Public pools are cleaned at night, between the last swimmer and the first. One attendant has to bring the cleaner from a store room, start it, leave it to work, and have it out of the water by morning. We need a commercial pool-floor cleaning robot with its own wheeled caddy, which carries the robot, its cable on a reel, the power supply and the controls.

The robot brushes and filters the whole floor, including old tiles that are not quite level. It works in chlorinated water. The caddy stands in sun and splash. The attendant empties the filters by hand, without tools and without spilling the dirt back into the pool. This is a premium product: reliability counts for more than purchase price, but parts must be replaceable at the pool.

| Item | Target or limit |
|---|---|
| Yearly volume | 2,500 |
| Largest pool | 50 x 25 m, 5 m deep, caddy at the middle of a long side |
| Time for that floor | 4 h at most |
| Flow, clean filters | at least 35 m³/h |
| Dirt held | 4 kg |
| Mains supply | 230 V, 450 W |
| Voltage in the water | 30 V DC at most |
| Loaded caddy | through a 900 mm doorway; 1,100 mm long, 1,350 mm high at most |
| Mass, complete | 60 kg at most |
| Push or pull at the caddy's handle | 200 N |
| Torque for winding in the cable | 10 N m |
| Pull when hauling the robot out, full of water | 600 N |
| Pump openings | closed to a 12 mm test finger |

**Design reasoning**

**What the night's work asks**

The floor is 1,250 m². If each lane gains 0.5 m, four hours ask for 1,250 / (0.5 x 240) = 10.4 m/min without turns. I choose about 15 m/min, which leaves over an hour for turning. The lane asks for more than 0.5 m of brush, and the 900 mm doorway caps the robot's width. Two 308 mm brushes end to end on each roller sweep 616 mm, and soft cone brushes at the ends reach past the body.

From the middle of a long side, the far corner is √(25² + 25²) = 35.4 m away. With 5 m of depth and a few metres on the deck, I need about 43 m of cable and take 50 m.

**Power through 50 m of cable**

The supply gives 29 V, just under the limit. The pump takes 8.6 A and each track motor 1.5 A, or 3 A at peak: 11.6 A working, and 14.6 A at worst if nothing held it back. The control board slows the pump during such peaks and holds the total to 12.5 A. Cores of 2.5 mm² would have 0.70 Ω there and back and lose 8.8 V at that limit. With the supply 3% low, that leaves 28.1 - 8.8 = 19.3 V, below the 20 V that the motors need. Cores of 4 mm² have 0.43 Ω and leave 24 V working and 23.6 V at the limit. A data pair shares the cable, and a four-way slip ring joins it to the fixed lead from the supply.

**Tracks and brushes that stay independent**

I want to steer with two motors and no steering gear. Four separately driven wheels would need four motors or chains. A toothed belt round two wheels a side drives both axles from one motor. The belt has 101 teeth of 10 mm pitch on 46-tooth wheels, with axles 275 mm apart. One turn is 460 mm, so 33 rpm gives 15.2 m/min.

The rollers take their power from the track wheels. Belting a roller to both sides would lock the tracks together, so the front roller is driven from the right and the rear one from the left. Pulleys of 49 and 17 teeth make the bristles run at 1.46 times travel speed.

A roller at fixed height would lift the tracks when new and miss the floor when worn. Each roller therefore hangs on two arms that swing about the wheel axes. New bristles touch at 20.4° of droop. A further 5° follows 9 mm of wear, and 30° of lift clears obstacles. Notches in the side shells end the swing.

I estimate 1.5 N m at a roller, which is 1.5 x 49/17 = 4.3 N m at the motor. Of the rated 6 N m, 1.7 remain, or 1.7 / 0.073 = 23 N a track. Water drag at 0.25 m/s is under 10 N for the whole robot. Brush friction is the real load. The 12 N m peak is only for moments; if stiff new bristles hold the motor above 6, they must be softer. The Oldham coupling is rated at 9 N m and 18 at peak. The 10 mm shaft stub sees 16 x 12,000 / (π x 10³) = 61 MPa at peak. Its keyseat leaves an 8.2 mm round and 111 MPa, against about 118 for 316 at yield in shear, so the stub needs a stronger stainless steel. Water-running polymer bushes carry the axles. Their housings are bored 1 mm off centre, so turning the idler's housing tensions the track.

**Water, dirt and fingers**

The pump sits after the filters, so the bags keep grit off the impeller. Four floor slots, 120 x 28 mm each, feed two ducts. At 40 m³/h the water enters at 0.0111 / 0.01344 = 0.83 m/s. Soft lips beside the slots keep the flow along the floor.

Each bag stands in a carrier with its own chimney and non-return flap. Carrier and bag lift out together, so the dirt stays in. The lid opens with a 45° turn of its outlet ring. I estimate 9 kPa of loss at 40 m³/h, or 100 W in the water. At 2,800 rpm the impeller takes about 0.5 N m, and its motor is rated at 0.6.

**Keeping the motors dry**

Separately sealed motors would each need their own cable entries and electronics. One box holds all three motors and the board. At 5 m the pressure is 49 kPa. A flat 4 mm lid of glass-filled polypropylene, 162 mm between walls, would bow 2 to 3 mm even with clamped edges, so box and lid are ribbed. Eighteen screws close a 3 mm cord in a 2.3 mm groove, a squeeze of 23%. The shaft seals sit in turned aluminium flanges, which hold a truer bore than a moulding and give the motors' heat to the water. Hard anodising protects them.

**Getting it out, and moving it about**

Two cords pull 300 N each on eyes welded to a 20 mm stainless box bar between the tub's side walls. The eyes lie 162 mm inside the ends, so the bar bends with 300 x 0.162 = 48.6 N m. With the pull 30° above level and the bolt holes taken out, that gives about 125 MPa, against 205 for 316 at yield. Bolted to the tub's end wall, the eyes would bend 3 mm of plastic; the side walls take the pull in their own plane.

A cradle at waist height would mean lifting a wet robot every night. I use a low deck with a 13° ramp. Bridging its crest, the robot needs 137.5 x tan 6.5° = 15.7 mm under its belly. It has 22 mm. The lips hang down to 13 mm, but they sit 72 mm off the middle, where the crest stands only about 11 mm high, and anything higher bends them.

The handle is 32 x 1.8 mm stainless tube over 28 mm aluminium posts. At the upper handle bolt each side carries 100 N x 0.764 m = 76 N m. If the tube took it alone, its net section would see 81 MPa. The post at its lower hole sees 72 MPa. The posts are welded only at the sleeves' lower ends, away from the bending.

The drum holds four layers of cable. Sponge washers, squeezed from 5 to 3.6 mm, stop the reel from running on.

**Making 2,500 a year**

The volume pays for moulds. Sunlit shells are ASA, bumpers and reel polypropylene, the track wheels and belt pulleys acetal, and crank and reel brackets glass-filled nylon. Walls are mostly 3 mm with draft, and edges where the mould halves slide together lean 3.5°. Underwater steel is 316, sawn, turned or laser cut. The caddy's base is welded aluminium tube and sheet, powder coated. The lips are cut from an extruded TPU section.

**Leads, assembly and service**

Leads between box and lid lie in loops, so they are plugged in before closing. The motor unit is built and closed first, then set in the tub. Shafts, bearings and tracks follow, then arms and brushes, hauling bar, shells, bumpers, filters and lid. The cable drops into an open seat in the end wall with its plug on. At the pool, side brushes and arm belts come off from outside with screws; a roller brush also needs its cross pins driven out.

**Check against the brief**

- Reach: met, 50 m of cable for about 43.
- Depth: to be tested on the closed box at 49 kPa.
- Time: 1,250 / (0.5 x 15.2) = 164 min plus turns; to be tested.
- Flow: designed for 40 m³/h; to be tested.
- Dirt: below its flap each bag holds about 1.8 litres, enough for 2 kg of grit, so 4 kg in the pair. Leaves will fill them sooner; to be tested.
- Supply: not shown yet. 29 V x 11.6 A = 336 W out, or about 375 W from the mains at 90% efficiency. Short peaks of 14.6 A would draw about 470 W, so the control board slows the pump during these peaks and holds the total to 12.5 A, or (30 x 12.5 + 6) / 0.9 = 423 W with the supply at 30 V and 6 W for the panel; the flow dips meanwhile, and the mains power is to be measured. The 90% is a guess; 450 W needs at least 381 / 450 = 85%. Voltage in the water: 29 x 1.03 = 29.9 V, met only with a supply held to 3%. Its specification must state both figures.
- Doorway: met, 808 mm over the side bristles, or 832 with the crank grip out.
- Length and height: met, about 985 mm of 1,100, and 1,215 of 1,350 with the display cover fully open.
- Mass: not shown. I budget 50 kg, 25 of it for the robot; the parts' masses must be added up.
- Handle: tube and post hold, at 81 and 72 MPa against about 205 and 240 at yield; the base's welds are to be tested. Tipping the loaded caddy onto its wheels takes (29 x 0.552 + 7.5 x 0.278) x 9.81 / 0.964 = 184 N for robot, dirt and cable; frame and reel probably take it past 200, so the axle must move toward the robot.
- Winding: met by calculation. The cross pin presses on the polypropylene hub with about 13 MPa at 10 N m, against about 30 at yield; creep there is to be tested.
- Hauling: the bar holds, at 125 MPa of 205, or about 150 if one cord takes all 600 N. The grip clamped on the cable and long-term creep of the tub's walls are to be tested.
- Fingers: met, by 1.2 mm at the worst places. With a ring as thin as the others, the opening over the hub would be 11.8 mm, and mouldings can vary by 0.2 mm. So the ring over the hub is 0.5 mm thicker inward: 11.8 - 2 x 0.5 = 10.8 mm. The inlet fins leave 10.8 too. The moulded grilles still need a gauge check.
- Emptying without tools: met, by hand-turned ring and lift-out carriers; spilling is to be tested.
- Whole floor, uneven tiles: to be tested.
- Chlorine, sun and life: not shown. Chlorine attacks acetal, so wheels, pulleys and bushes must be aged in pool water or change material; the reel needs UV-stabilised polypropylene.
- Parts at the pool: shown for brushes and arm belts; for tracks, motors and seals still to be worked out.
- Volume: the processes suit 2,500. Price: not costed.

Some weak spots stay open. With full bags I estimate 1.8 mm of offset at the drive couplings, which allow 2; if loading the tub shows more, its floor must be stiffer. There is no track brake, only gear drag. On a 10° slope, with the deck's own lean of 2.5°, robot and dirt push downhill with 29 x 9.81 x sin 12.5° = 62 N, and the robot could roll off the deck onto someone's feet. So a strap on each upright goes round the rear bumper's bar and holds the robot until it is to drive off; then the straps are wound up on the uprights, as the model shows them. They help only if the attendant closes them, so a latch that catches by itself must be added; the straps are to be tried on a slope before release. There is no separate emergency-stop button; the power key and the mains switch cut the drives. Whether the buyer needs one has to be asked.

design.py (build123d, millimetres) builds the pieces and their assembly, and ends with product, the parts list, where each made piece names the folder of its shop programs. Part 1 of 4:

FILE: design.py
"""Tracked cleaner for public pools, on its caddy with cable reel, power supply and control panel."""
import math
from functools import cache

from build123d import *


# Mouldings and their screws
WALL, DRAFT, FINE = 3, 1, 0.6
CORNER_R, ROOT_R, GROOVE_R = 1.2, 0.8, 0.4  # inside corners between walls, at the roots of ribs, and in a seal's groove
SHUT_OFF = 3.5  # the lean of an edge along which the mould's halves slide onto each other
BOSS, PILOT, CLEAR = 8.4, 3.4, 4.6  # for 4.2 tapping screws
SMALL_BOSS, SMALL_PILOT, SMALL_CLEAR = 6, 2.3, 3.2  # for 2.9 tapping screws
WELL = 10
SMALL_PIN_HOLE, PIN_HOLE = 2.97, 7.97  # reamed tight for dowel pins of 3 and 8

# Robot body; z from the underside of the tracks, y from its middle
ARCH_TOP, ARCH_R, SHOULDER_R, SHOULDER_ANGLE, FRAME_Z = 278, 600, 45, 20, 196
SEAM_X, SHELL_Y, SHELL_DEPTH = 313, 200, 45
LID_X, LID_Y, LID_R, LEDGE_X = 283, 190, 22, 262
LID_WAVES = [(78, 0.3), (104, 3.9), (110, 0.8), (152, 3.8), (158, 0.5), (204, 3.5), (210, 0.3), (252, 2.8), (258, 0)]  # x, height
WAVE_BOW, SEAT_Z, SEAT_D = 12, 282, 162
SHELL_ROWS = [(0, 116), (34, 118), (68, 129), (102, 146), (136, 157), (170, 159), (204, 159)]  # y, lower edge
SKIRT_Z, SKIRT_DEPTH, WAIST_Z, WAIST_W, WAIST_DEPTH = 72, 12, 199, 0.8, 0.4
SHELL_SCREWS_AT, GRIP_SCREWS_AT, FLOATS_AT = [(-82, 163), (82, 163)], [(-40, 189), (40, 189)], [(-137, 203), (137, 203)]
GRIP_W, GRIP_H, GRIP_Z = 140, 54, 195
BAR_Z0, BAR_Z1, BAR_BACK, BAR_FRONT, LUG_X, LUG_Y, LUG_Z = 182, 212, 53, 83, 102, 245, 222
CAP_ROWS = [(0.5, [(294, 157), (326, 157), (342, 172), (349, 200), (343, 230), (328, 246), (294, 246)]),
            (56, [(296, 176), (317, 176), (326, 184), (329, 197), (326, 210), (317, 219), (296, 219)]),
            (BAR_FRONT, [(297, 184), (307, 184), (311, 188), (312, 197), (311, 204), (307, 208), (297, 208)])]
CAP_SLOPE = math.atan2(246 - 219, 56 - 0.5)
CAP_SCREW_X, CAP_SCREW_IN = 317.5, 11
TUB_X, TUB_Y, TUB_Z, TUB_R, TUB_BOSS_X, CABLE_Z = 268, 204, 22, 58, 288, 222
FLOOR_Z = TUB_Z + WALL
TUB_RIB, SPIDER_D, SPIDER_X = 2.4, 98, 280  # the ribs round each bearing housing, inside its wheel
CRADLES_X, CRADLE_Y = (-70, -27, 27, 70), 110  # the ribs on which the motor box's ends lie
END_RIB_Z, END_RIB_L, END_RIB_H = 186, 520, 14  # it stiffens each end wall, behind the bumper
SIDE_RIBS_Z, SIDE_RIB_FALL = (173, 245), 11  # along each side wall, under and over the floats; their ends fall to pass the hauling bar's bolts
SIDE_RIB_X, SIDE_RIB_FULL_Y, SIDE_RIB_END_X = 310, 110, 280  # they taper toward the end walls
KNEE_Y, KNEE_Z, KNEE_T, KNEE_FOOT_X, KNEE_TOP_X, KNEE_TOE = 119, 165, 3.8, 205, 245, 6  # inside the tub, between bag carrier and axle
EYE_AT, EYE_R, EYE_HOLE, EYE_T = (223, 241), 9, 8, 3  # the hauling eyes on the rear lugs
ANCHOR_Y, ANCHOR_Z, ANCHOR_W, ANCHOR_WALL, ANCHOR_R = 190, 200, 20, 1.5, 2.5  # the bar that takes the pull of cords and cable
ANCHOR_BOLTS_Z, CABLE_BOLTS_X, BOLT_HOLE = (-24, 24), (-14, 14), 5.3
SPACER_D, SPACER_L = 8, 20  # the cable's bolts pull on these sleeves, and don't crush the bar

# Tracks and brush arms
AXLE_Y, AXLE_Z, TRACK_X, TRACK_W = 137.5, 77, 277, 32
TRACK_PITCH, TRACK_TEETH, WHEEL_TEETH, TOOTH, TRACK_CORD = 10, 101, 46, 2.5, 0.92  # toothed belt 32 T10/1010, DIN 7721
WHEEL_R = WHEEL_TEETH * TRACK_PITCH / (2 * math.pi) - TRACK_CORD
FLANGE_R, FLANGE_T, RIM_BORE, RING_PCD = WHEEL_R + 3, 2.5, 134, 120
JOURNAL, FLATS, SHAFT_BAR = 15, 12, 18
SHAFT_X, HOUSING_X, HOUSING_L, HOUSING_FACE, HOUSING_PCD, HOUSING_D, ECCENTRIC = 138.5, 248, 42, 282, 52, 25, 1
AXLE_BUSH_D, AXLE_BUSH_L, AXLE_BUSH_FLANGE, END_FLOAT = 17, 12, 1, 0.3  # flanged bush 15 x 17 x 12, ISO 3547
STUB_D, STUB_L, COUPLING_X, COUPLING_D, COUPLING_HUB, COUPLING_DISC = 10, 21, 108, 33, 18, 12
KEY_W, KEY_L, KEY_FLOOR, KEYS_X = 3, 16, 3.2, (COUPLING_X + 8, SHAFT_X + 10)  # DIN 6885 A 3 x 3 x 16, in the motor's shaft and in the stub
HUB_X, PULLEY_X, PIVOT_D = HOUSING_X + HOUSING_L, 332, 36
ARM_X, ARM_IN, ARM_OUT, ARM_NOSE, ARM_R0, ARM_R1 = 329, 15, 28, 16, 54, 28
DROOP, SWING, DIP = 20.4, 30, 5  # at DROOP new bristles touch the floor; DIP lets the arm's weight press them on it, down to 9 mm of wear
BELT_PITCH, BELT_W, BELT_TEETH, DRIVE_TEETH, ROLLER_TEETH, ARM_L, PULLEY_W = 5, 9, 80, 49, 17, 114.7, 11.5  # HTD 400-5M-9
ARM_SCREWS_AT, TIE_AT, TIE_D = [(46, 38.5), (46, -38.5), (97, 26.5)], (97, 44), 8
STOP_FROM, STOP_TO = 42, 54  # the arm's lug, in degrees above the line of the axles
ROLLER_D, ROLLER_SHAFT, ROLLER_END, ROLLER_L, ROLLER_PIN_X, PULLEY_PIN_X = 74, 12, 358, 308, 288, 333

# Motor unit, pump and filters
BOX_X, BOX_Y, BOX_Z0, BOX_Z1, BOX_WALL, BOX_RIM = 85, 181, 42, 172, 4, 12
BOX_TOP = BOX_Z1 + BOX_WALL
BOX_FRAMES = [(0, 20), (-58, 28), (58, 28), (-102, 28), (102, 28)]  # y, height over the floor
BOX_RIB, LID_RIBS_UNDER, LID_RIBS_OVER = 3, (-51, 51), (-135, -90, 90)
BOX_SCREWS_AT = [(s * 92, y) for s in (-1, 1) for y in range(-94, 95, 47)] + [(x, s * 188) for s in (-1, 1) for x in range(-69, 70, 46)]
BOX_FEET_AT = [(x, y) for x in (-60, 60) for y in (-102, 102)]
PROP_X, PROP_Y = 58, 202  # the lid's lugs hold the tub's end walls apart against the pump's suction
MOTOR_X, MOTOR_PORT, FLANGE_PITCH, MOTOR_PCD, PUMP_PCD = 97, 58, 61, 40, 62
MOTOR_D, PUMP_D, MOTOR_SINK, DISC_D, DISC_T, RECESS = 52, 90, 4, 96, 5, 3  # each motor stands in a recess of its flange
DRIVE_SEAL, PUMP_SEAL, SEAL_W, SEAL_SEAT = 22, 19, 7, 7.3
PUMP_BOSS, PUMP_BOSS_PITCH, PUMP_BOSS_H, PUMP_PEGS_PCD = 30, 1.5, 13, 78
PLUG_AT, SENSOR_AT, BOARD_Y, BOARD_Z = (0, 134), (-48, 125), -112, 160
BOARD_W, BOARD_H, BOARD_HOLES = 130, 96, [(x, y) for x in (-59, 59) for y in (-42, 42)]
IMPELLER_Z, IMPELLER_H, IMPELLER_R, BLADE_PITCH = 208, 24, 45, 63  # 40 m3/h against 9 kPa at 2800 rpm takes 0.5 N m
BLADE_ROWS = [(11, 9, 3.6), (24, 14, 3), (36, 16, 2.6), (47, 13, 2.2)]  # radius, half the width in plan, thickness
SHROUD_FOOT, SHROUD_DECK, SHROUD_LEG_R, GUARD_Z = 192, 237, 71, 181
LOCK_Z, LOCK_TURN, LOCK_SCREW_X, LOCK_PLAY = 266, 45, 56, 0.5
GRILLE_TOP, HOOK_Z = LOCK_Z - LOCK_PLAY, LOCK_Z + WALL + LOCK_PLAY
SCREEN_X, SCREEN_BOW, SCREEN_T = 112, 12, 2.5
DUCT_X, DUCT_W, DUCT_D, DUCT_WALL, SPIGOT_H = 196, 116, 72, 2.5, 16
MOUTH_X, MOUTH_W, MOUTH_H, SLOT_W, SLOTS_X = (4, 261), 127, 16.5, 28, [(8, 128), (136, 256)]
RAIL_Y, RAIL_SCREWS_X, DRAIN_Y = 66, (30, 132, 234), -110
CARRIER_L, CARRIER_W, CARRIER_H, CHIMNEY_H = 220, 118, 218, 128
FLAP_SCREWS_AT, FLAP_HINGE_Y = [(-22, 25), (22, 25)], 17
RAIL_L, RAIL_W, RAIL_H, RAIL_T, RAIL_LIP, GROMMET_D, FLOAT_T = 520, 14, 9, 3, 2, 22, 26

# Caddy; y from the uprights. It leans forward onto its feet.
LEAN, POST_X, DECK_Z, SHEET, ROBOT_Y = 2.5, 250, 111, 3, -366
CADDY_AXLE_Y, TYRE_R, TYRE_X, TYRE_W, CADDY_AXLE = 186, 100, 307, 44, 12
LOOP_X, LOOP_D, LOOP_WALL, LOOP_R, LOOP_REAR, KINK_Y, NOSE_Y, RAMP = 310, 25, 3, 55, -25, -530, -682, 13
LOOP_Z = DECK_Z - SHEET - LOOP_D / 2
NOSE_Z = LOOP_Z - (KINK_Y - NOSE_Y) * math.tan(math.radians(RAMP))
DECK_X, DECK_REAR, DECK_EDGE, PLATE_STEP, PLATE_REAR, FOOT_X, STAY_X = 326, -76, 18, 58, 203, 150, 200
POST_D, POST_Z0, POST_Z1, POST_BOLTS_Z = 28, 14, 340, (226, 300)
SLEEVE_D, SLEEVE_WALL, SLEEVE_Z0, SLEEVE_Z1 = 35, 3.4, 78, 190
HANDLE_D, HANDLE_WALL, HANDLE_R, HANDLE_Z0, HANDLE_KNEE, HANDLE_Y, HANDLE_RISE = 32, 1.8, 55, 198, 1033, 148, 12
CLAMP_Z, CLAMP_L, CLAMP_SCREW_Z, CROSSBAR_D, CROSSBAR_END = 410, 96, 33, 16, 227.5
REEL_Y, REEL_Z, REEL_X, REEL_HUB_X, REEL_SHAFT, REEL_PIN_X, REEL_ROD_Z = -92, 752, 160, 221.4, 25, 213, 84
DRUM_R, DRUM_STRAIGHT, COIL_R, COIL_TURNS, DOME, POCKET_FLOOR = 76, 56, 140, 18, 46, 14
BRACKET_H, BRACKET_SEAT, BRACKET_BOLTS_AT = 25, 19, [(0, 112), (0, -112), (-121, 4), (-72, -40)]
HUB_COVER_H, HUB_COVER_SEAT = 17, 6
SLIP_SCREWS_Y, ROTOR_D, ROTOR_L, STATOR_H = (-22, 22), 14, 24, 18
CRANK_X, CRANK_R, CRANK_H, CRANK_BOLT, CRANK_PIVOT, GRIP_L = 281, 190, 40, 16, 26.5, 120
COVER_SCREWS_AT = [(x, y) for x in (-170, 170) for y in (-55, 160)]
SUPPLY_Y, SUPPLY_SCREWS_AT = 78, [(x, y) for x in (-105, 105) for y in (-36, 36)]
SWITCH_Y, SWITCH_Z, SWITCH_W, SWITCH_D, SWITCH_H = 138, 280, 44.8, 22.2, 36  # the hole for a TA45 rocker breaker
SWITCH_FALL, SWITCH_GAP = 6, 1.4  # the pocket drains to the rear; the gasket is squeezed from 2
SOCKET_X, SOCKET_Z, EARTH_AT = 148, 243, (133, 60)
SOCKETS = [(1, 30, 12), (1, 68, 20), (-1, 55, 20)]  # side, y, thread: panel lead, mains, reel lead
PANEL_Y, PANEL_TILT, PANEL_H, PANEL_WALL, PANEL_ROD, STAY_REACH = 78, 37, 18, 2.5, 12, 55
PANEL_Z = HANDLE_KNEE + PANEL_Y * math.tan(math.radians(HANDLE_RISE))
PANEL_SCREWS_AT = [(-118, 118), (118, 118), (-72, 118), (72, 118), (-125, -12), (0, -12), (125, -12)]
DISPLAY_Y, DOCK_AT, DOCK_DEPTH, PANEL_GLAND_AT = 72, (-104, 62), 8, (-126, 22)
HINGE_Y, HINGE_Z, HINGE_X, HINGE_GAP, COVER_OPEN = 116, 24, 48, 1.55, 82  # an O-ring squeezed in each gap holds the cover open
PANEL_BOARD_W, PANEL_BOARD_H, PANEL_BOARD_HOLES = 116, 72, [(x, y) for x in (-53, 53) for y in (-31, 31)]
DRY_X, DRY_Y, DRY_R, DRY_WALL, GASKET_W, GASKET_T, GASKET_GAP = 139.5, (10, 110.5), 12, 2.2, 4, 3, 2  # the panel's sealed room
KEYPAD_SLOT_AT, PANEL_DRAINS_AT = (91, 37.5), [(-60, -11.5), (60, -11.5)]
REMOTE_SCREWS_AT = [(0, 38), (0, -36)]
HAUL_H, HAUL_T, HAUL_SCREWS_AT, CORDS_AT, CABLE_SEAT = 120, 16, [(0, -14.4), (0, 14.4)], [(-48.5, -64), (48.5, -64)], 14.4

UP, DOWN = (0, 0, 1), (0, 0, -1)
CUT, KEEP = Mode.SUBTRACT, Mode.INTERSECT


# Outlines and plain bodies. An outline is a function of height and inset that gives a wire.

def tan(degrees):
    return math.tan(math.radians(degrees))


def polar(r, degrees):
    return r * math.cos(math.radians(degrees)), r * math.sin(math.radians(degrees))


def rounded(corners):
    """A polygon of (x, y) or (x, y, radius)."""
    points = [Vector(*c[:2]) for c in corners]
    turn = math.copysign(1, sum(a.cross(b).Z for a, b in zip(points, points[1:] + points[:1])))

    def wire(z=0, inset=0):
        runs = []
        for k, corner in enumerate(corners):
            a, b = (points[k] - points[k - 1]).normalized(), (points[(k + 1) % len(points)] - points[k]).normalized()
            tip = points[k] + Vector(0, 0, turn).cross(a + b) * (inset / (1 + a.dot(b))) + Vector(0, 0, z)
            if len(corner) == 2:
                runs.append([tip])
                continue
            bend = math.atan2(a.cross(b).Z * turn, a.dot(b))
            r = max(corner[2] - inset * math.copysign(1, bend), 0.4)
            reach = r * math.tan(abs(bend) / 2)
            runs.append([tip - a * reach, tip + (b - a).normalized() * (r / math.cos(bend / 2) - r), tip + b * reach])
        edges = []
        for run, following in zip(runs, runs[1:] + runs[:1]):
            edges += [Edge.make_three_point_arc(*run)] if len(run) == 3 else []
            edges += [Edge.make_line(run[-1], following[0])] if (run[-1] - following[0]).length > 1e-6 else []
        return Wire(edges)
    return wire


def oblong(w, h, r=0, at=(0, 0)):
    return rounded([(at[0] + sx * w / 2, at[1] + sy * h / 2, *([r] if r else [])) for sx, sy in ((-1, -1), (1, -1), (1, 1), (-1, 1))])


def both_sides(corners):
    """The polygon of these corners and their mirror images in x."""
    return rounded(corners + [(-c[0], *c[1:]) for c in reversed(corners)])


def hexagon(flats, at=(0, 0)):
    return rounded([(at[0] + x, at[1] + y) for x, y in (polar(flats / math.sqrt(3), 60 * k) for k in range(6))])


def teardrop(a, ra, b, rb):
    """Two circles and their tangents."""
    way = Vector(*b) - Vector(*a)
    lie, spread = math.degrees(math.atan2(way.Y, way.X)), math.degrees(math.acos((ra - rb) / way.length))

    def wire(z=0, inset=0):
        p = [Vector(*a, z) + Vector(*polar(ra - inset, lie + t)) for t in (spread, 180, -spread)]
        q = [Vector(*b, z) + Vector(*polar(rb - inset, lie + t)) for t in (-spread, 0, spread)]
        return Wire([Edge.make_three_point_arc(*p), Edge.make_line(p[2], q[0]), Edge.make_three_point_arc(*q), Edge.make_line(q[2], p[0])])
    return wire


def ruled(wires):
    """A straight loft through level wires, whose sides are true planes and cones wherever they can be."""
    def side(a, b):
        p, q, r, s = a @ 0, a @ 1, b @ 1, b @ 0
        if a.geom_type == GeomType.LINE and (q - p).normalized().cross((r - s).normalized()).length < 1e-9:
            return Face(Wire.make_polygon([p, q, r, s]))
        if a.geom_type == GeomType.CIRCLE and (a.arc_center - b.arc_center).cross(Vector(UP)).length < 1e-7 and (a % 0 - b % 0).length < 1e-7:
            return Face.revolve(Edge.make_line(p, s), math.degrees(a.length / a.radius), Axis(a.arc_center, (p - a.arc_center).cross(a % 0)))
        return Face.make_surface_from_curves(a, b)
    rims = [wire.edges() for wire in wires]
    sides = [side(a, b) for low, high in zip(rims, rims[1:]) for a, b in zip(low, high)]
    return Solid(Shell([Face(wires[0]), Face(wires[-1]), *sides]))


def stack(outline, levels, inset=0):
    """A ruled body through the outline at each (z, inset)."""
    return ruled([outline(z, inset + more) for z, more in levels])


def drafted(outline, z0, z1, inset=0, draft=DRAFT):
    """A prism that narrows from z0 toward z1."""
    return stack(outline, [(z0, 0), (z1, abs(z1 - z0) * tan(draft))], inset)


def straight(outline, z0, z1, inset=0):
    return Solid.extrude(Face(outline(z0, inset)), (0, 0, z1 - z0))


def cushion(outline, z0, z1, r, inset=0):
    """A drafted prism whose edge at z1 is rounded; with an inset, the room under a wall that thick."""
    way, side = math.copysign(1, z1 - z0), (abs(z1 - z0) - r) * tan(DRAFT)
    edge = [(z1 - way * (r - (r - inset) * math.sin(t)), side + (r - inset) * (1 - math.cos(t))) for t in map(math.radians, (0, 30, 60, 90))]
    return stack(outline, [(z0, 0)] + edge, inset)


def block(x0, x1, y0, y1, z0, z1):
    return Solid.make_box(x1 - x0, y1 - y0, z1 - z0, Plane((x0, y0, z0)))


def rod(at, way, d, length):
    return Solid.make_cylinder(d / 2, length, Plane(at, z_dir=way))


def peg(at, way, d, length, draft=FINE):
    """A boss or core pin, d across at its tip `at`, widening along `way`."""
    return Solid.make_cone(d / 2, d / 2 + length * tan(draft), length, Plane(at, z_dir=way))


def pilot(mouth, way, d, depth):
    """The core pin of a screw's hole, d across at half its depth."""
    return peg(Vector(mouth) + Vector(way) * depth, Vector(way) * -1, d - depth * tan(FINE), depth)


def turned(profile, angle=360):
    """A body of revolution about z from (r, z) corners."""
    return Solid.revolve(Face(Wire.make_polygon([(r, 0, z) for r, z in profile])), angle, Axis.Z)


def ring(inner, outer, z0, z1):
    return turned([(inner / 2, z0), (outer / 2, z0), (outer / 2, z1), (inner / 2, z1)])


def collar(inner, outer, z0, z1, draft=FINE):
    """A moulded ring that thins from z0 toward z1."""
    less = abs(z1 - z0) * tan(draft)
    return turned([(inner / 2, z0), (outer / 2, z0), (outer / 2 - less, z1), (inner / 2 + less, z1)])


def around(solid, count, start=0):
    return [solid.rotate(Axis.Z, start + 360 * k / count) for k in range(count)]


def circle_of(d, count, start=0):
    return [polar(d / 2, start + 360 * k / count) for k in range(count)]


def drilled(holes):
    """Drills for holes of (mouth, way, d, depth[, thread, thread depth])."""
    bits = []
    for at, way, d, depth, *thread in holes:
        point = [(d / 2, depth), (0, depth + 0.3 * d)]
        mouth = [(thread[0] / 2, -3), (thread[0] / 2, thread[1]), (d / 2, thread[1])] if thread else [(d / 2, -3)]
        bits.append(facing(at, way) * turned([(0, -3)] + mouth + point))
    return bits


def sharp_edges(part, level=None, inside=True):
    """The edges where two faces meet in an inside corner, or in an outside one; with a level, those that lie at that height."""
    sides, found = {}, ShapeList()
    for face in part.faces():
        for edge in face.edges():
            if level is None or all(abs((edge @ u).Z - level) < 0.01 for u in (0, 0.5, 1)):
                sides.setdefault(edge, []).append((edge, face))
    for (edge, a), (_, b) in (pair for pair in sides.values() if len(pair) == 2):
        if a.normal_at(edge @ 0.5).cross(edge % 0.5).dot(b.normal_at(edge @ 0.5)) * (1 if inside else -1) > 0.7:
            found.append(edge)
    return found


def facing(at, way):
    return Location(Plane(at, z_dir=way))


def across(x, y=0, z=0):
    """A place whose z runs along the axles, with its y upward."""
    return Location(Plane((x, y, z), x_dir=(0, 1, 0), z_dir=(1, 0, 0)))


def lengthwise(y):
    """A place whose z runs rearward, with its y upward."""
    return Location(Plane((0, y, 0), x_dir=(-1, 0, 0), z_dir=(0, 1, 0)))


def bent_tube(points, d, wall, radius):
    with BuildPart() as tube:
        with BuildLine() as path:
            FilletPolyline(*points, radius=radius)
        with BuildSketch(Plane(points[0], z_dir=Vector(points[1]) - Vector(points[0]))):
            Circle(d / 2)
            if wall:
                Circle(d / 2 - wall, mode=CUT)
        sweep(path=path.wire())
    return tube.part


def sawn_bar(d, wall, z0, z1, holes=()):
    with BuildPart() as bar:
        with BuildSketch(Plane.XY.offset(z0)):
            Circle(d / 2)
            if wall:
                Circle(d / 2 - wall, mode=CUT)
        extrude(amount=z1 - z0)
        for bit in drilled(holes):
            add(bit, mode=CUT)
    return bar.part


def flat_washer(d, hole, thickness):
    with BuildPart() as washer:
        with BuildSketch():
            Circle(d / 2)
            Circle(hole / 2, mode=CUT)
        extrude(amount=thickness)
    return washer.part


def mirrored(piece):
    with BuildPart() as other:
        add(piece.mirror(Plane.YZ))
    return other.part


# The robot's body

def arch_z(y, inset=0):
    return ARCH_TOP - ARCH_R + math.sqrt((ARCH_R - inset) ** 2 - y * y)


@cache
def arch(inset=0):
    """All that lies under the robot's arched back."""
    centre = Vector(0, ARCH_TOP - ARCH_R) + Vector(*polar(ARCH_R - SHOULDER_R, 90 - SHOULDER_ANGLE))
    right = [centre + Vector(*polar(SHOULDER_R - inset, t)) for t in (90 - SHOULDER_ANGLE, 35, 3)]
    right.append(right[-1] + Vector(*polar(260, -87)))
    left = [Vector(-p.X, p.Y) for p in right]
    edges = [Edge.make_three_point_arc(left[0], (0, ARCH_TOP - inset), right[0]), Edge.make_three_point_arc(*right[:3]), Edge.make_line(*right[2:]),
             Edge.make_line(right[3], left[3]), Edge.make_line(left[3], left[2]), Edge.make_three_point_arc(*left[2::-1])]
    return across(-400) * Solid.extrude(Face(Wire(edges)), (0, 0, 800))


LID_OUTLINE = oblong(2 * LID_X, 2 * LID_Y, LID_R)


def lid_recess():
    return drafted(LID_OUTLINE, 300, 200, -1.6).cut(arch(WALL))


def frame_ramp(x, y, inset):
    """The hump behind a bumper lug."""
    rows = [(FRAME_Z - inset, 24, 237.4 - inset), (222 - inset / 2, 22, 236.6 - inset), (242 - inset, 18, 204)]
    return ruled([oblong(w - 2 * inset, front - 200, at=(x, y * (front + 200) / 2))(z) for z, w, front in rows])


def eye_windows():
    return [drafted(oblong(EYE_T + 1.6, 27, at=(s * LUG_X, EYE_AT[0] + EYE_R - 12.6)), 250, 212, draft=FINE) for s in (-1, 1)]


def make_top_frame():
    """The arched strip round the lid, with the lid's ledge and four lugs for the bumpers."""
    notch = CAP_ROWS[0][1][0][0] - 1
    plan = both_sides([(notch, -260), (notch, -SHELL_Y), (SEAM_X + 0.4, -SHELL_Y), (SEAM_X + 0.4, SHELL_Y), (notch, SHELL_Y), (notch, 260)])
    lugs = [(sx * LUG_X, sy) for sx in (-1, 1) for sy in (-1, 1)]
    with BuildPart() as frame:
        add(arch())
        add([frame_ramp(x, y, 0) for x, y in lugs])
        add(arch(WALL), mode=CUT)
        add([frame_ramp(x, y, WALL) for x, y in lugs], mode=CUT)
        add(arch(1).cut(arch(2 * WALL)) & drafted(LID_OUTLINE, 300, 200, -4))
        add(lid_recess(), mode=CUT)
        add(drafted(oblong(2 * LEDGE_X, 2 * LID_Y - 14, LID_R), 300, 200), mode=CUT)
        add(drafted(plan, FRAME_Z, 300, draft=FINE), mode=KEEP)
        for x, y in lugs:
            add(peg((x, y * LUG_Y, LUG_Z - WALL - 0.2), DOWN, BOSS, LUG_Z - WALL - 0.2 - FRAME_Z))
            add(drafted(oblong(3.8, 8, at=(x, y * (LUG_Y - 6.5))), FRAME_Z, LUG_Z - WALL - 0.5, draft=FINE))
            add(pilot((x, y * LUG_Y, LUG_Z), DOWN, PILOT, LUG_Z - FRAME_Z - 2.5), mode=CUT)
        add(drafted(oblong(22, 50, 8, (0, 235)), 260, 190), mode=CUT)  # way for the cable
        add(eye_windows(), mode=CUT)
    return frame.part


@cache
def lid_body(inset):
    """All that lies under the lid's waves and the flat seat of the outlet."""
    def section(x, height, bow):
        spots = [65 * k for k in range(-4, 5)]
        swell = [1 - (y / 195) ** 2 for y in spots]
        top = [Vector(x + bow * s, y, arch_z(y, inset) + height * max(s, 0)) for y, s in zip(spots, swell)]
        low = [Vector(p.X, p.Y, 150) for p in (top[-1], top[0])]
        return Wire([Edge.make_spline(top, parameters=spots), Edge.make_line(top[-1], low[0]), Edge.make_line(*low), Edge.make_line(low[1], top[0])])
    half = [(x, height, WAVE_BOW) for x, height in LID_WAVES] + [(340, 0, 0)]
    rows = [(-x, height, -bow) for x, height, bow in reversed(half)] + half
    seat = turned([(0, 255), (SEAT_D / 2 + 50 - 2.2 * inset, 255), (SEAT_D / 2 - inset * 0.23, SEAT_Z - inset), (0, SEAT_Z - inset)])
    return Solid.make_loft([section(*row) for row in rows], ruled=True).fuse(seat)


def make_lid():
    with BuildPart() as lid:
        add(lid_body(0))
        add(lid_body(WALL), mode=CUT)
        add(drafted(LID_OUTLINE, 230, 300), mode=KEEP)
        add(collar(SEAT_D - 6, SEAT_D - 1, SEAT_Z, SEAT_Z + 1, 10))
        add(rod((0, 0, SEAT_Z - 10), UP, 126.8, 20), mode=CUT)
    return lid.part


def make_outlet_ring():
    """The ring with its grip bar; a turn of it locks the lid."""
    low = LOCK_Z + WALL + 0.1 - SEAT_Z

    def bow(inset):
        return rod((0, -20, 19 - 260), (0, 1, 0), 2 * (260 - inset), 40)
    with BuildPart() as outlet:
        add(turned([(60.3, low), (62.8, low), (63.1, 8), (72.6, 8), (73.2, 0.2), (76, 0.2), (75.6, 8.5), (73, 11), (61.5, 11), (60.1, 9.5), (60, 5)]))
        add(around(drafted(oblong(3, 4, at=(75.2, 0)), 0.2, 8, draft=2), 36))
        add(drafted(oblong(123, 18, 2), 5, 22) & bow(0))
        add(drafted(oblong(119, 12), 4, 22) & bow(2.6), mode=CUT)
        add([peg((s * LOCK_SCREW_X, 0, 5), UP, 9, 9) & bow(1) for s in (-1, 1)])
        add([peg((s * LOCK_SCREW_X, 0, 8), UP, 6.2, 10) for s in (-1, 1)] + [rod((s * LOCK_SCREW_X, 0, 5), UP, SMALL_CLEAR, WALL) for s in (-1, 1)], mode=CUT)
    return outlet.part


def make_lock_ring():
    """Two bayonet lugs under the lid."""
    with BuildPart() as lock:
        with BuildSketch():
            Rectangle(24, 170)
            Circle(80, mode=KEEP)
            Circle(71)
            Circle(60, mode=CUT)
            with Locations((-LOCK_SCREW_X - 1, 0), (LOCK_SCREW_X + 1, 0)):
                Circle(5)
        extrude(amount=WALL)
        add([peg((s * LOCK_SCREW_X, 0, SEAT_Z + 5 - LOCK_Z), DOWN, SMALL_BOSS, SEAT_Z + 3 - LOCK_Z) for s in (-1, 1)])
        add([pilot((s * LOCK_SCREW_X, 0, SEAT_Z + 5 - LOCK_Z), DOWN, SMALL_PILOT, 16) for s in (-1, 1)], mode=CUT)
        under = SEAT_Z - WALL - LOCK_Z
        add(around(lengthwise(72) * straight(rounded([(8, WALL), (12, WALL - 1), (12, WALL)]), 0, 10), 2), mode=CUT)  # lead-in of the lugs
        add(turned([(65.6, WALL), (69.4, WALL), (69.3, under - 2.4), (67, under - 2.4), (67, under - 0.5), (65.7, under - 0.5)]))  # seat of the sponge ring
    return lock.part


@cache
def pillow(inset):
    """The side shell's bulge: full half ellipses between its lower edge and the arch."""
    rows = [(-y, z) for y, z in reversed(SHELL_ROWS[1:])] + SHELL_ROWS
    sections = []
    for k, (y, low) in enumerate(rows):
        before, after = rows[max(k - 1, 0)], rows[min(k + 1, len(rows) - 1)]
        low += inset * math.hypot(1, (after[1] - before[1]) / (after[0] - before[0]))
        high, depth = arch_z(y, inset), SHELL_DEPTH - 10 * (y / SHELL_Y) ** 2 - inset
        shape = [(1, -0.03), (0.985, 0.28), (0.92, 0.58), (0.78, 0.8), (0.55, 0.93), (0.28, 0.988)]
        shape = shape + [(0, 1)] + [(-u, v) for u, v in reversed(shape)]
        points = [Vector(y, (high + low + u * (high - low)) / 2, v * depth - (inset > 0 and v < 0)) for u, v in shape]
        sections.append(Wire([Edge.make_spline(points, parameters=list(range(13))), Edge.make_line(points[-1], points[0])]))
    return Solid.make_loft(sections) & drafted(oblong(2 * SHELL_Y, 700), -5 if inset else 0, 60, inset)


def skirt_outline():
    """The plate between the arms; its notches end their swing."""
    notch = [(57, 4), (57, STOP_FROM - SWING), (68, STOP_FROM - SWING), (68, 35), (68, STOP_TO + DIP), (57, STOP_TO + DIP), (57, 70)]
    edge = [(AXLE_Y - x, AXLE_Z + y) for x, y in (polar(*p) for p in notch)]
    return both_sides([(60, SKIRT_Z)] + edge + [(116, 178)])


def under_skirt():
    return drafted(skirt_outline(), SKIRT_DEPTH, -4, -0.2, -SHUT_OFF)


def grip_window():
    return drafted(oblong(GRIP_W, GRIP_H, 15, (0, GRIP_Z)), 50, 30, -0.7)


CAP_SCREW_Z = CAP_ROWS[0][1][-1][1] - (CAP_SCREW_IN - CAP_ROWS[0][0]) * math.tan(CAP_SLOPE)
SHELL_HOLES = [((s * (SHELL_Y + CAP_SCREW_IN - 3 * math.sin(CAP_SLOPE)), CAP_SCREW_Z - 3 * math.cos(CAP_SLOPE), CAP_SCREW_X - SEAM_X),
                (-s * math.sin(CAP_SLOPE), -math.cos(CAP_SLOPE), 0), PILOT, 11) for s in (-1, 1)]


@cache
def side_shell_moulding():
    foot, slope = TUB_BOSS_X - SEAM_X, math.tan(CAP_SLOPE)
    top = CAP_SCREW_Z - 3.05 / math.cos(CAP_SLOPE)
    fork = [(-1.5, 0), (17, 0), (15.6, 4), (0.8, 4), (0.8, 6.4), (14.8, 6.4), (13.4, 10.4), (-1.5, 10.4)]
    with BuildPart() as shell:
        add(pillow(0))
        add(straight(skirt_outline(), SKIRT_DEPTH, SKIRT_DEPTH + WALL))
        add(pillow(WALL), mode=CUT)
        add(under_skirt(), mode=CUT)
        add(grip_window(), mode=CUT)
        waist = block(2 - SHELL_Y, SHELL_Y - 2, WAIST_Z - WAIST_W / 2, WAIST_Z + WAIST_W / 2, 20, 60)
        add(waist.cut(Pos(0, 0, -WAIST_DEPTH) * pillow(0)), mode=CUT)  # the fine line from cap to cap
        for y, z in SHELL_SCREWS_AT:
            add(peg((y, z, foot), UP, WELL + 4.6, 80).cut(block(-200, 200, 0, 300, 20, 90).cut(pillow(1.5))))
            add([peg((y, z, foot + WALL), UP, WELL, 80), rod((y, z, foot), UP, CLEAR, 5)], mode=CUT)
        for s in (-1, 1):  # tongues for the bumpers' corner caps
            corners = [(s * (SHELL_Y + run), top - (run - CAP_SCREW_IN) * slope - drop) for run, drop in fork]
            add(drafted(rounded(corners), 0, 9, draft=FINE))
    return shell.part


def make_side_shell():
    with BuildPart() as shell:
        add(side_shell_moulding())
        add(drilled(SHELL_HOLES), mode=CUT)
    return shell.part


def make_side_grip():
    """A ribbed hand pocket, screwed through to the chassis."""
    outline, foot = oblong(GRIP_W, GRIP_H, 15), TUB_BOSS_X - SEAM_X
    with BuildPart() as grip:
        add(cushion(outline, 36, 47.5, 3))
        add(drafted(outline, 35, 45, 2.5), mode=CUT)
        add(drafted(outline, 46, 6, 6))
        add([peg((y, z - GRIP_Z, foot), UP, WELL + 4.6, 7 - foot) for y, z in GRIP_SCREWS_AT])
        add(drafted(outline, 48, 8.5, 8.5), mode=CUT)
        add([stack(oblong(3, 12, at=(16 * k, 13.2)), [(8, 0), (40, 0.4), (45, 1)]) for k in range(-3, 4)])
        for y, z in GRIP_SCREWS_AT:
            add([peg((y, z - GRIP_Z, foot + WALL), UP, WELL, 10 - foot - WALL), rod((y, z - GRIP_Z, foot), UP, CLEAR, 5)], mode=CUT)
    return grip.part


def behind_bar():
    return drafted(oblong(600, BAR_Z1 - BAR_Z0 + 0.4, at=(0, (BAR_Z0 + BAR_Z1) / 2)), BAR_BACK, -2, draft=-SHUT_OFF)


LUG_BACK = 38.5


def lug_room(x):
    """The hollow of a lug, and the way to it from the bumper's back."""
    top = LUG_Z - WALL
    rows = [(-2, 16.8, top + 0.4), (LUG_BACK, 16, top), (51.5, 15.7, top - 0.2), (63, 15.4, BAR_Z1 - WALL - 1)]
    return ruled([oblong(w, high - 200, at=(x, (high + 200) / 2))(z) for z, w, high in rows])


def lug(x):
    rows = [(LUG_BACK, 22, LUG_Z + 0.05), (52.5, 21.6, LUG_Z - 0.15), (65, 21.2, BAR_Z1 - 0.6)]
    return ruled([oblong(w, high - BAR_Z1 + 2, at=(x, (high + BAR_Z1 - 2) / 2))(z) for z, w, high in rows])


BUMPER_HOLES = [((s * LUG_X, LUG_Z, LUG_Y - SHELL_Y), (0, -1, 0), CLEAR, 4) for s in (-1, 1)]
BUMPER_HOLES += [((s * CAP_SCREW_X, CAP_SCREW_Z, CAP_SCREW_IN), (0, -math.cos(CAP_SLOPE), -math.sin(CAP_SLOPE)), CLEAR, 4) for s in (-1, 1)]


@cache
def bumper_moulding():
    def cap(side, inset):
        rows = [(z - inset * (z == BAR_FRONT), corners) for z, corners in CAP_ROWS]
        return ruled([rounded([(side * x, y) for x, y in corners])(z, inset / math.cos(CAP_SLOPE)) for z, corners in rows])
    middle = (BAR_Z0 + BAR_Z1) / 2
    bar = oblong(612, BAR_Z1 - BAR_Z0, at=(0, middle))
    with BuildPart() as bumper:
        add(stack(bar, [(BAR_BACK, 0), (BAR_FRONT - 5, 0.4), (BAR_FRONT, 4)]))
        add([cap(s, 0) for s in (-1, 1)])
        add([cap(s, WALL) for s in (-1, 1)], mode=CUT)
        add([stack(bar, [(BAR_BACK - 1, 0), (BAR_FRONT - 6, 0.4), (BAR_FRONT - WALL, 2.6)], WALL), behind_bar()], mode=CUT)
        add([drafted(oblong(2, 27, at=(x, middle)), BAR_FRONT - 2, BAR_BACK + 2, draft=FINE) for x in range(-240, 241, 60)])
        add([lug(s * LUG_X) for s in (-1, 1)])
        add([lug_room(s * LUG_X) for s in (-1, 1)], mode=CUT)
    return bumper.part


def make_bumper():
    """A channel bar with a corner cap at each end."""
    with BuildPart() as bumper:
        add(bumper_moulding())
        add(drilled(BUMPER_HOLES), mode=CUT)
    return bumper.part


TUB_LEAN = (300 - TUB_Z) * tan(FINE)
INDEX_HOLES_AT = [(u, v - ECCENTRIC) for u, v in circle_of(HOUSING_PCD, 18, 90)]
HOUSING_SCREWS_AT = INDEX_HOLES_AT[::6]
WALL_SLOPE = TUB_LEAN / (308 - TUB_Z)
ANCHOR_X = TUB_X + WALL_SLOPE * (ANCHOR_Z - TUB_Z + 4)
ANCHOR_SEATS = [Location(Plane((s * ANCHOR_X, ANCHOR_Y, ANCHOR_Z), x_dir=(0, s, 0), z_dir=(s, 0, -WALL_SLOPE))) for s in (1, -1)]  # on the side walls' outside


@cache
def tub(inset):
    side = both_sides([(TUB_Y, TUB_Z, TUB_R), (TUB_Y + TUB_LEAN, 300 + inset)])
    front = both_sides([(TUB_X, TUB_Z - 4), (TUB_X + TUB_LEAN, 304)])
    return (across(0) * straight(side, -280, 280, inset)) & (lengthwise(0) * straight(front, -220, 220, inset))


def side_ports(side):
    """The holes for two bearing housings and for the hauling bar's bolts."""
    ports = [rod((side * (TUB_X - 4), y, AXLE_Z - ECCENTRIC), (side, 0, 0), HOUSING_D + 0.3, 12) for y in (-AXLE_Y, AXLE_Y)]
    return ports + [rod((side * (TUB_X - 4), ANCHOR_Y, ANCHOR_Z + z), (side, 0, 0), BOLT_HOLE, 12) for z in ANCHOR_BOLTS_Z]


def eye_slots():
    return [lengthwise(TUB_Y - 3) * straight(oblong(EYE_T + 1, 60, at=(s * LUG_X, ANCHOR_Z + 22)), 0, 10) for s in (-1, 1)]


def cable_port():
    """The grommet's seat is open at the top, so the cable drops in with its plug on."""
    return rod((0, TUB_Y - 3, CABLE_Z), (0, 1, 0), GROMMET_D, 10).fuse(block(-9.5, 9.5, TUB_Y - 3, TUB_Y + 7, CABLE_Z, 250))


def spider():
    """Two rings and six spokes on the side wall. They tie in a bearing housing's bosses, so that the axle stays in line with its motor."""
    seat = across(0, 0, AXLE_Z - ECCENTRIC)
    spoke = oblong((SPIDER_D - HOUSING_PCD) / 2, TUB_RIB, at=((SPIDER_D + HOUSING_PCD) / 4, 0))
    with BuildPart() as ribs:
        add(seat * ring(HOUSING_PCD - 2 * TUB_RIB, SPIDER_D + 2 * TUB_RIB, TUB_X - 1, SPIDER_X) & tub(0))
        add([seat * collar(d - TUB_RIB, d + TUB_RIB, TUB_X, SPIDER_X) for d in (HOUSING_PCD, SPIDER_D)])
        add([seat * rib for rib in around(drafted(spoke, TUB_X, SPIDER_X, draft=FINE), 6, 90)])
        fillet(sharp_edges(ribs.part), ROOT_R)
        add([across(TUB_X - 1, u, AXLE_Z + v) * rod((0, 0, 0), UP, BOSS - 1, 20) for u, v in HOUSING_SCREWS_AT], mode=CUT)
    return ribs.part


def side_ribs():
    """Two deep ribs and their ties, behind the side shell. They hold the wall against the pump's suction, and take the bosses by which the robot is carried."""
    (low, high), bend = SIDE_RIBS_Z, SHELL_SCREWS_AT[1][0]
    course = [(bend, -WALL / 2), (TUB_Y, -WALL / 2 - SIDE_RIB_FALL), (TUB_Y, WALL / 2 - SIDE_RIB_FALL), (bend, WALL / 2)]
    plan = both_sides([(TUB_Y + 1, TUB_X), (TUB_Y + 1, SIDE_RIB_END_X), (SIDE_RIB_FULL_Y, SIDE_RIB_X)])
    with BuildPart() as ribs:
        add([across(0, 0, z) * drafted(both_sides(course), TUB_X, SIDE_RIB_X, draft=FINE) for z in SIDE_RIBS_Z])
        add(Rot(0, 0, -90) * straight(plan, 0, ARCH_TOP), mode=KEEP)
        ties = [(y, low, SIDE_RIB_X) for y in (-bend, 0, bend)] + [(y, min(z, low), TUB_BOSS_X) for y, z in SHELL_SCREWS_AT + GRIP_SCREWS_AT]
        add([across(0) * drafted(oblong(TUB_RIB, high - z, at=(y, (high + z) / 2)), TUB_X, x, draft=FINE) for y, z, x in ties])
    return ribs.part


def knee(y):
    """It braces the side wall from the floor up to the lower rib, so that the bearing housing beside it doesn't tilt."""
    profile = rounded([(TUB_X + 2, TUB_Z), (KNEE_FOOT_X, TUB_Z), (KNEE_FOOT_X, FLOOR_Z + KNEE_TOE), (KNEE_TOP_X, KNEE_Z), (TUB_X + 2, KNEE_Z)])
    web = drafted(oblong(2 * TUB_X, KNEE_T, at=(TUB_X, y)), FLOOR_Z - 1, KNEE_Z, draft=0.55)
    return web & (Rot(90, 0, 0) * straight(profile, -TUB_Y, TUB_Y)) & tub(1.5)


def make_chassis():
    """The tub that holds the motor unit and the filters and carries the axles and the shells."""
    with BuildPart() as chassis:
        add(tub(0))
        add(tub(WALL), mode=CUT)
        fillet(sharp_edges(chassis.part), CORNER_R)
        cradles = [drafted(oblong(TUB_RIB, TUB_Y - CRADLE_Y, at=(x, (TUB_Y + CRADLE_Y) / 2)), FLOOR_Z - 1, BOX_Z0, draft=FINE) & tub(1.5) for x in CRADLES_X]
        end_rib = lengthwise(TUB_Y) * drafted(oblong(END_RIB_L, TUB_RIB, at=(0, END_RIB_Z)), 0, END_RIB_H, draft=FINE)
        add([copy for rib in (*cradles, end_rib, side_ribs(), knee(-KNEE_Y), knee(KNEE_Y)) for copy in around(rib, 2)])
        fillet(sharp_edges(chassis.part), ROOT_R)
        add(arch(WALL + 0.1), mode=KEEP)
        add(block(-300, 300, -LID_Y - 4.5, LID_Y + 4.5, 200, 300).cut(arch(2 * WALL)), mode=CUT)
        bosses = [(y + u, AXLE_Z + v, HOUSING_FACE) for y in (-AXLE_Y, AXLE_Y) for u, v in HOUSING_SCREWS_AT]
        bosses += [(y, z, TUB_BOSS_X) for y, z in SHELL_SCREWS_AT + GRIP_SCREWS_AT]
        for s in (-1, 1):
            inward = (-s, 0, 0)
            add([peg((s * x, y, z), inward, BOSS, x - TUB_X) for y, z, x in bosses] + [peg((s * (TUB_X + FLOAT_T + 3), y, z), inward, 15, FLOAT_T + 2.5) for y, z in FLOATS_AT])
            add([pilot((s * x, y, z), inward, PILOT, x - TUB_X - 1.5) for y, z, x in bosses] + side_ports(s), mode=CUT)
            add([peg((s * (TUB_X + 2.5), y, z), (s, 0, 0), 10, 60) for y, z in FLOATS_AT], mode=CUT)
        # Slots for the screens
        ribs = [drafted(oblong(2.8, 12, at=(sx * (SCREEN_X + gap), sy * (TUB_Y - 5))), 50, 130, draft=FINE) & tub(1.5) for sx in (-1, 1) for sy in (-1, 1) for gap in (-2.4, 3.9)]
        add(ribs)
        # Sunk panels on each end
        for s in (-1, 1):
            sunk = [(x, z, 190, 14) for x in (-120, 120) for z in (101, 118.5, 136)] + [(0, 94, 40, 24)]
            face = Rot(0, 0, 90 - 90 * s) * lengthwise(TUB_Y)
            add([face * drafted(oblong(w, h, 3, (x, z)), 4, (z - TUB_Z) * tan(FINE) - 0.9, draft=3) for x, z, w, h in sunk], mode=CUT)
        floor_holes = BOX_FEET_AT + [(s * x, y) for s in (-1, 1) for x in RAIL_SCREWS_X for y in (-RAIL_Y, RAIL_Y)]
        add([rod((x, y, TUB_Z), UP, CLEAR, WALL) for x, y in floor_holes] + [cable_port()] + eye_slots(), mode=CUT)
        # Intake slots from side to side
        add([straight(oblong(x1 - x0, SLOT_W, 5, (s * (x0 + x1) / 2, 0)), TUB_Z, FLOOR_Z) for s in (-1, 1) for x0, x1 in SLOTS_X], mode=CUT)
        # Drains: flaps under these slots are sucked shut at work and let the water out when the robot is lifted
        add([straight(oblong(10, 22, 4, (s * DUCT_X + x, DRAIN_Y + 6)), TUB_Z, FLOOR_Z) for s in (-1, 1) for x in range(-35, 36, 14)], mode=CUT)
        drain_screws = [(s * DUCT_X + x, DRAIN_Y - y) for s in (-1, 1) for x, y in FLAP_SCREWS_AT]
        add([peg((x, y, TUB_Z + 11.5), DOWN, SMALL_BOSS, 10) for x, y in drain_screws])
        add([pilot((x, y, TUB_Z), UP, SMALL_PILOT, 9.8) for x, y in drain_screws], mode=CUT)
        ribs = spider()
        add([copy for y in (-AXLE_Y, AXLE_Y) for copy in around(Pos(0, y) * ribs, 2)])
    return chassis.part


ANCHOR_END = ANCHOR_X - WALL - EYE_T - WALL_SLOPE * ANCHOR_W / 2
ANCHOR_HOLES = [((x, 0, s * ANCHOR_W / 2), (0, 0, -s), d, ANCHOR_WALL + 1) for s, d in ((1, BOLT_HOLE), (-1, SPACER_D + 0.2)) for x in CABLE_BOLTS_X]
ANCHOR_PLATE = oblong(ANCHOR_W + 3, 2 * ANCHOR_BOLTS_Z[1] + 18, 5)
EYE_CENTRE = (EYE_AT[0] - ANCHOR_Y, EYE_AT[1] - ANCHOR_Z)


def box_tube(w, h, wall, r, end, holes=()):
    """Along x, from -end to end."""
    with BuildPart() as tube:
        with BuildSketch(Plane.YZ):
            RectangleRounded(w, h, r)
            RectangleRounded(w - 2 * wall, h - 2 * wall, r - wall, mode=CUT)
        extrude(amount=end, both=True)
        add(drilled(holes), mode=CUT)
    return tube.part


def make_hauling_bar():
    """It leads the pull of both eyes and of the cable into the tub's side walls."""
    return box_tube(ANCHOR_W, ANCHOR_W, ANCHOR_WALL, ANCHOR_R, ANCHOR_END, ANCHOR_HOLES)


def make_bar_plate():
    """Welded on each end of the hauling bar."""
    with BuildPart() as plate:
        add(straight(ANCHOR_PLATE, 0, EYE_T))
        add([rod((0, z, 0), UP, BOLT_HOLE, EYE_T) for z in ANCHOR_BOLTS_Z], mode=CUT)
    return plate.part

def eye_outline():
    """The origin is the hauling bar's axis; the notch sits on the bar's corner."""
    half = ANCHOR_W / 2
    with BuildSketch() as outline:
        add(Face(teardrop((half, half - 2), 13, EYE_CENTRE, EYE_R)()))
        Rectangle(ANCHOR_W, ANCHOR_W, mode=CUT)
    return outline.sketch.face()


def make_hauling_eye():
    with BuildPart() as eye:
        extrude(eye_outline(), amount=EYE_T, dir=UP)
        add(rod((*EYE_CENTRE, 0), UP, EYE_HOLE, EYE_T), mode=CUT)
    return eye.part


CABLE_CLAMP_H = CABLE_Z - ANCHOR_Z - ANCHOR_W / 2


def cable_bite():
    return rod((0, -50, 0), (0, 1, 0), 13.6, 100)


def make_cable_clamp():
    """Half of the cable's anchorage: three walls bite 0.7 into its jacket."""
    outline = oblong(42, ANCHOR_W, 3)
    with BuildPart() as clamp:
        add(drafted(outline, 0, CABLE_CLAMP_H))
        add(drafted(outline, 0, CABLE_CLAMP_H - 2.5, 2.5), mode=CUT)
        add([peg((x, 0, 0), UP, 10, CABLE_CLAMP_H - 2) for x in CABLE_BOLTS_X] + [drafted(oblong(20, 2.8), CABLE_CLAMP_H - 2, 0)])
        add([peg((x, 0, CABLE_CLAMP_H), DOWN, BOLT_HOLE, CABLE_CLAMP_H) for x in CABLE_BOLTS_X] + [cable_bite()], mode=CUT)
    return clamp.part


def make_trim_float():
    """Closed-cell foam that trims the robot under water."""
    with BuildPart() as foam:
        add(cushion(oblong(88, 58, 8), 0, FLOAT_T, 5))
        add(peg((0, 0, FLOAT_T), DOWN, 14.2, FLOAT_T), mode=CUT)
    return foam.part


# Tracks, brush arms and their belts

def keyway(z0, z1, play=0.1):
    """The axle's section: round with two flats. It widens toward z1."""
    grow = abs(z1 - z0) * tan(FINE)
    half, r = FLATS / 2 + play / 2, (JOURNAL + play) / 2

    def wire(z, more):
        x, y = math.sqrt((r + more) ** 2 - (half + more) ** 2), half + more
        return Wire([Edge.make_three_point_arc((x, -y, z), (r + more, 0, z), (x, y, z)), Edge.make_line((x, y, z), (-x, y, z)),
                     Edge.make_three_point_arc((-x, y, z), (-r - more, 0, z), (-x, -y, z)), Edge.make_line((-x, -y, z), (x, -y, z))])
    return ruled([wire(z0, 0), wire(z1, grow)])


def toothed():
    """The track wheel's rim, with a T10 groove at each pitch."""
    steps = [(WHEEL_R, -2.6), (WHEEL_R - TOOTH - 0.2, -1.7), (WHEEL_R - TOOTH - 0.2, 1.7), (WHEEL_R, 2.6)]
    return rounded([polar(radius, k * 360 / WHEEL_TEETH + turn) for k in range(WHEEL_TEETH) for radius, turn in steps])


WEB_Z, RIM_Z = TRACK_X + TRACK_W + 0.5 - HUB_X, TRACK_X - 0.5 - HUB_X
RING_SCREWS_AT = circle_of(RING_PCD, 6)


def make_track_wheel():
    """A dished, toothed wheel; its hub is the pivot of a brush arm. Three holes lead a driver to the housing's screws."""
    top = PULLEY_X - HUB_X
    with BuildPart() as wheel:
        add(drafted(toothed(), WEB_Z, RIM_Z, draft=FINE))
        add(peg((0, 0, WEB_Z), DOWN, RIM_BORE, WEB_Z - RIM_Z), mode=CUT)
        add(turned([(0, 0), (10.5, 0), (10.8, WEB_Z), (FLANGE_R, WEB_Z), (FLANGE_R, WEB_Z + FLANGE_T), (21, WEB_Z + FLANGE_T), (21, WEB_Z + 4.2),
                    (PIVOT_D / 2, WEB_Z + 4.2), (PIVOT_D / 2 - 0.2, top - 0.6), (PIVOT_D / 2 - 0.8, top), (0, top)]))
        add(around(drafted(oblong(59.5, 2.2, at=(38.8, 0)), WEB_Z, 5, draft=FINE), len(RING_SCREWS_AT)))
        add([peg((x, y, RIM_Z), UP, SMALL_BOSS, WEB_Z - RIM_Z) for x, y in RING_SCREWS_AT])
        fillet([edge for edge in sharp_edges(wheel.part, WEB_Z) if math.hypot((edge @ 0.5).X, (edge @ 0.5).Y) < RIM_BORE / 2 + 0.5], ROOT_R)
        add([pilot((x, y, RIM_Z), UP, SMALL_PILOT, 14) for x, y in RING_SCREWS_AT] + [peg((x, y, RIM_Z + 15.5), UP, 3, 22) for x, y in RING_SCREWS_AT], mode=CUT)
        add([rod((x, y, WEB_Z), UP, 9, FLANGE_T) for x, y in circle_of(HOUSING_PCD + 2, 3, 30)] + [collar(20.8, 30, top, WEB_Z + 3)], mode=CUT)
        add([keyway(WEB_Z + 1, 0), keyway(WEB_Z + 1, top)], mode=CUT)
    return wheel.part


def make_guide_ring():
    """The track wheel's inner flange."""
    with BuildPart() as guide:
        add(turned([(RING_PCD / 2 - 7, 0), (FLANGE_R - 1.5, 0), (FLANGE_R, 0.6), (FLANGE_R, FLANGE_T), (RING_PCD / 2 - 7, FLANGE_T)]))
        add([rod((x, y, 0), UP, SMALL_CLEAR, FLANGE_T) for x, y in RING_SCREWS_AT], mode=CUT)
    return guide.part


HOUSING_ENDS = (AXLE_BUSH_FLANGE, HOUSING_L - AXLE_BUSH_FLANGE - END_FLOAT)
HOUSING_HOLES = [((0, 0, HOUSING_ENDS[1]), DOWN, AXLE_BUSH_D, HOUSING_L + 2)]


@cache
def bearing_housing_moulding():
    face, r, (z0, z1) = HOUSING_FACE - HOUSING_X, HOUSING_D / 2, HOUSING_ENDS
    with BuildPart() as housing:
        add(Pos(0, -ECCENTRIC) * turned([(0, z0), (r - 0.35, z0), (r, face), (32, face), (32, face + WALL), (r, face + WALL), (r - 0.1, z1), (0, z1)]))
        fillet(sharp_edges(housing.part, face + WALL), ROOT_R)
        add([peg((0, 0, z1), DOWN, AXLE_BUSH_D - 1.2, z1 - z0)] + [rod((x, y, face), UP, CLEAR, WALL) for x, y in INDEX_HOLES_AT], mode=CUT)
    return housing.part


def make_bearing_housing():
    """Its reamed bore is off centre: turned from one index hole to the next, an idler's housing tensions the track."""
    with BuildPart() as housing:
        add(bearing_housing_moulding())
        add(drilled(HOUSING_HOLES), mode=CUT)
    return housing.part


JOURNAL_FIT, FLAT_FROM, END_TAP = JOURNAL - 0.01, HUB_X - 0.2 - HOUSING_X, (5, 18, 6, 14)
DRIVE_SHAFT_Z = (SHAFT_X - HOUSING_X, PULLEY_X + PULLEY_W - HOUSING_X)
IDLER_SHAFT_Z = (-6, PULLEY_X - HOUSING_X)


def parallel_key(z):
    """A key, or its seat, on the +y side of a shaft."""
    return lengthwise(KEY_FLOOR) * straight(oblong(KEY_W, KEY_L, KEY_W / 2, (0, z)), 0, KEY_W)


def axle_shaft(z0, z1, stub=0):
    """z = 0 is the shoulder for the inner bush. The axle screw draws its washer tight on the other end."""
    r = (STUB_D if stub else SHAFT_BAR) / 2
    end = [(0, z0), (r - 0.5, z0), (r, z0 + 0.5)] + ([(r, z0 + stub), (SHAFT_BAR / 2, z0 + stub)] if stub else [])
    with BuildPart() as shaft:
        add(turned(end + [(SHAFT_BAR / 2, 0), (JOURNAL_FIT / 2, 0), (JOURNAL_FIT / 2, z1 - 0.5), (JOURNAL_FIT / 2 - 0.5, z1), (0, z1)]))
        add([block(-9, 9, y, y + 4, FLAT_FROM, z1) for y in (FLATS / 2, -FLATS / 2 - 4)], mode=CUT)
        add(drilled([((0, 0, z1), DOWN, *END_TAP)]), mode=CUT)
    return shaft.part


def make_drive_shaft():
    """From the gearmotor's coupling to a track wheel and its pulley."""
    with BuildPart() as shaft:
        add(axle_shaft(*DRIVE_SHAFT_Z, STUB_L))
        add(parallel_key(KEYS_X[1] - HOUSING_X), mode=CUT)
    return shaft.part


def make_idler_shaft():
    return axle_shaft(*IDLER_SHAFT_Z)


WASHER_D, WASHER_HOLE, WASHER_T = 42, 6.6, 2


def make_arm_washer():
    return flat_washer(WASHER_D, WASHER_HOLE, WASHER_T)


def pitch_r(teeth):
    return teeth * BELT_PITCH / (2 * math.pi)


CORD_LINE = 0.57  # from the pulley's tips to the belt's cords


def pulley_teeth(teeth, wide, narrow):
    """A toothed drum that narrows from z = wide to z = narrow; a groove lies on +x."""
    length, way = abs(wide - narrow), (0, 0, math.copysign(1, wide - narrow))
    drum = peg((0, 0, narrow), way, 2 * (pitch_r(teeth) - CORD_LINE - length * tan(FINE)), length)
    return drum.cut(*around(peg((pitch_r(teeth) - 1.15, 0, wide), Vector(way) * -1, 3.2, length), teeth))


def make_drive_pulley():
    """Keyed on the track wheel's shaft and flanged on the outside."""
    r, flange = pitch_r(DRIVE_TEETH), PULLEY_W - 2
    with BuildPart() as pulley:
        add([pulley_teeth(DRIVE_TEETH, flange, 0), rod((0, 0, flange), UP, 2 * r + 2, 2)])
        add(collar(21, 2 * r - 10, 0, PULLEY_W - WALL, DRAFT), mode=CUT)
        add(collar(PIVOT_D + 1, PIVOT_D + 5, PULLEY_W - WALL, 0))  # keeps the arm on its pivot
        fillet(sharp_edges(pulley.part, PULLEY_W - WALL), CORNER_R)
        add(keyway(PULLEY_W, 0), mode=CUT)
    return pulley.part


def make_roller_pulley():
    """Flanged on the inside; a slot in its hub takes the shaft's cross pin."""
    r, top = pitch_r(ROLLER_TEETH), PULLEY_W - 2
    with BuildPart() as pulley:
        add([pulley_teeth(ROLLER_TEETH, 0, top).rotate(Axis.Z, 180), rod((0, 0, 0), DOWN, 2 * r + 2, 2)])
        add([*collar(15.2, 18.8, -2, top - 2.4).cut(drafted(oblong(30, 6.6), top, -2, draft=FINE)).solids(), peg((0, 0, top), DOWN, ROLLER_SHAFT + 0.1, PULLEY_W)], mode=CUT)
        add(drafted(oblong(18, 3.2), -2, PULLEY_PIN_X + 1.5 - PULLEY_X, draft=FINE), mode=CUT)
    return pulley.part


ARM_OUTLINE = teardrop((0, 0), ARM_R0, (ARM_L, 0), ARM_R1)
BUSH_SEAT = 5
ARM_EAR = rounded([(20, 40), (TIE_AT[0] + 6, TIE_AT[1] + 10, 8), (ARM_L + 4, 18)])


@cache
def make_idle_arm_case():
    """The inner half of a brush arm; z = 0 is the seam, x runs to the roller."""
    floor, pivot = WALL - ARM_IN, PULLEY_X - ARM_X
    lug = rounded([polar(r, 180 + DROOP - t) for r, t in ((52, STOP_FROM), (66, STOP_FROM), (66, STOP_TO), (52, STOP_TO))])
    with BuildPart() as case:
        add([drafted(ARM_OUTLINE, 0, -ARM_IN), drafted(lug, 0, -4.5, draft=FINE), straight(ARM_EAR, -ARM_IN, floor)])
        add(drafted(ARM_OUTLINE, 0, floor, WALL), mode=CUT)
        add([peg((0, 0, pivot - 0.3), DOWN, PIVOT_D + 6.4, pivot - 0.3 - floor), peg((ARM_L, 0, BUSH_SEAT - ARM_IN), DOWN, 22, BUSH_SEAT - WALL)])
        fillet(sharp_edges(case.part, floor), CORNER_R)
        add(drafted(oblong(ARM_L - 29, 2, at=(ARM_L / 2 + 5, 0)), floor, -10.2))
        add([peg((u, v, 0), DOWN, SMALL_BOSS + 1.6, -floor) for u, v in ARM_SCREWS_AT])
        add([peg((0, 0, pivot), DOWN, PIVOT_D, pivot + ARM_IN, 0.8), rod((ARM_L, 0, -ARM_IN), UP, 16, ARM_IN)], mode=CUT)
        add([pilot((u, v, 0), DOWN, SMALL_PILOT, -floor) for u, v in ARM_SCREWS_AT] + [rod((*TIE_AT, -ARM_IN), UP, 4.3, WALL)], mode=CUT)
    return case.part
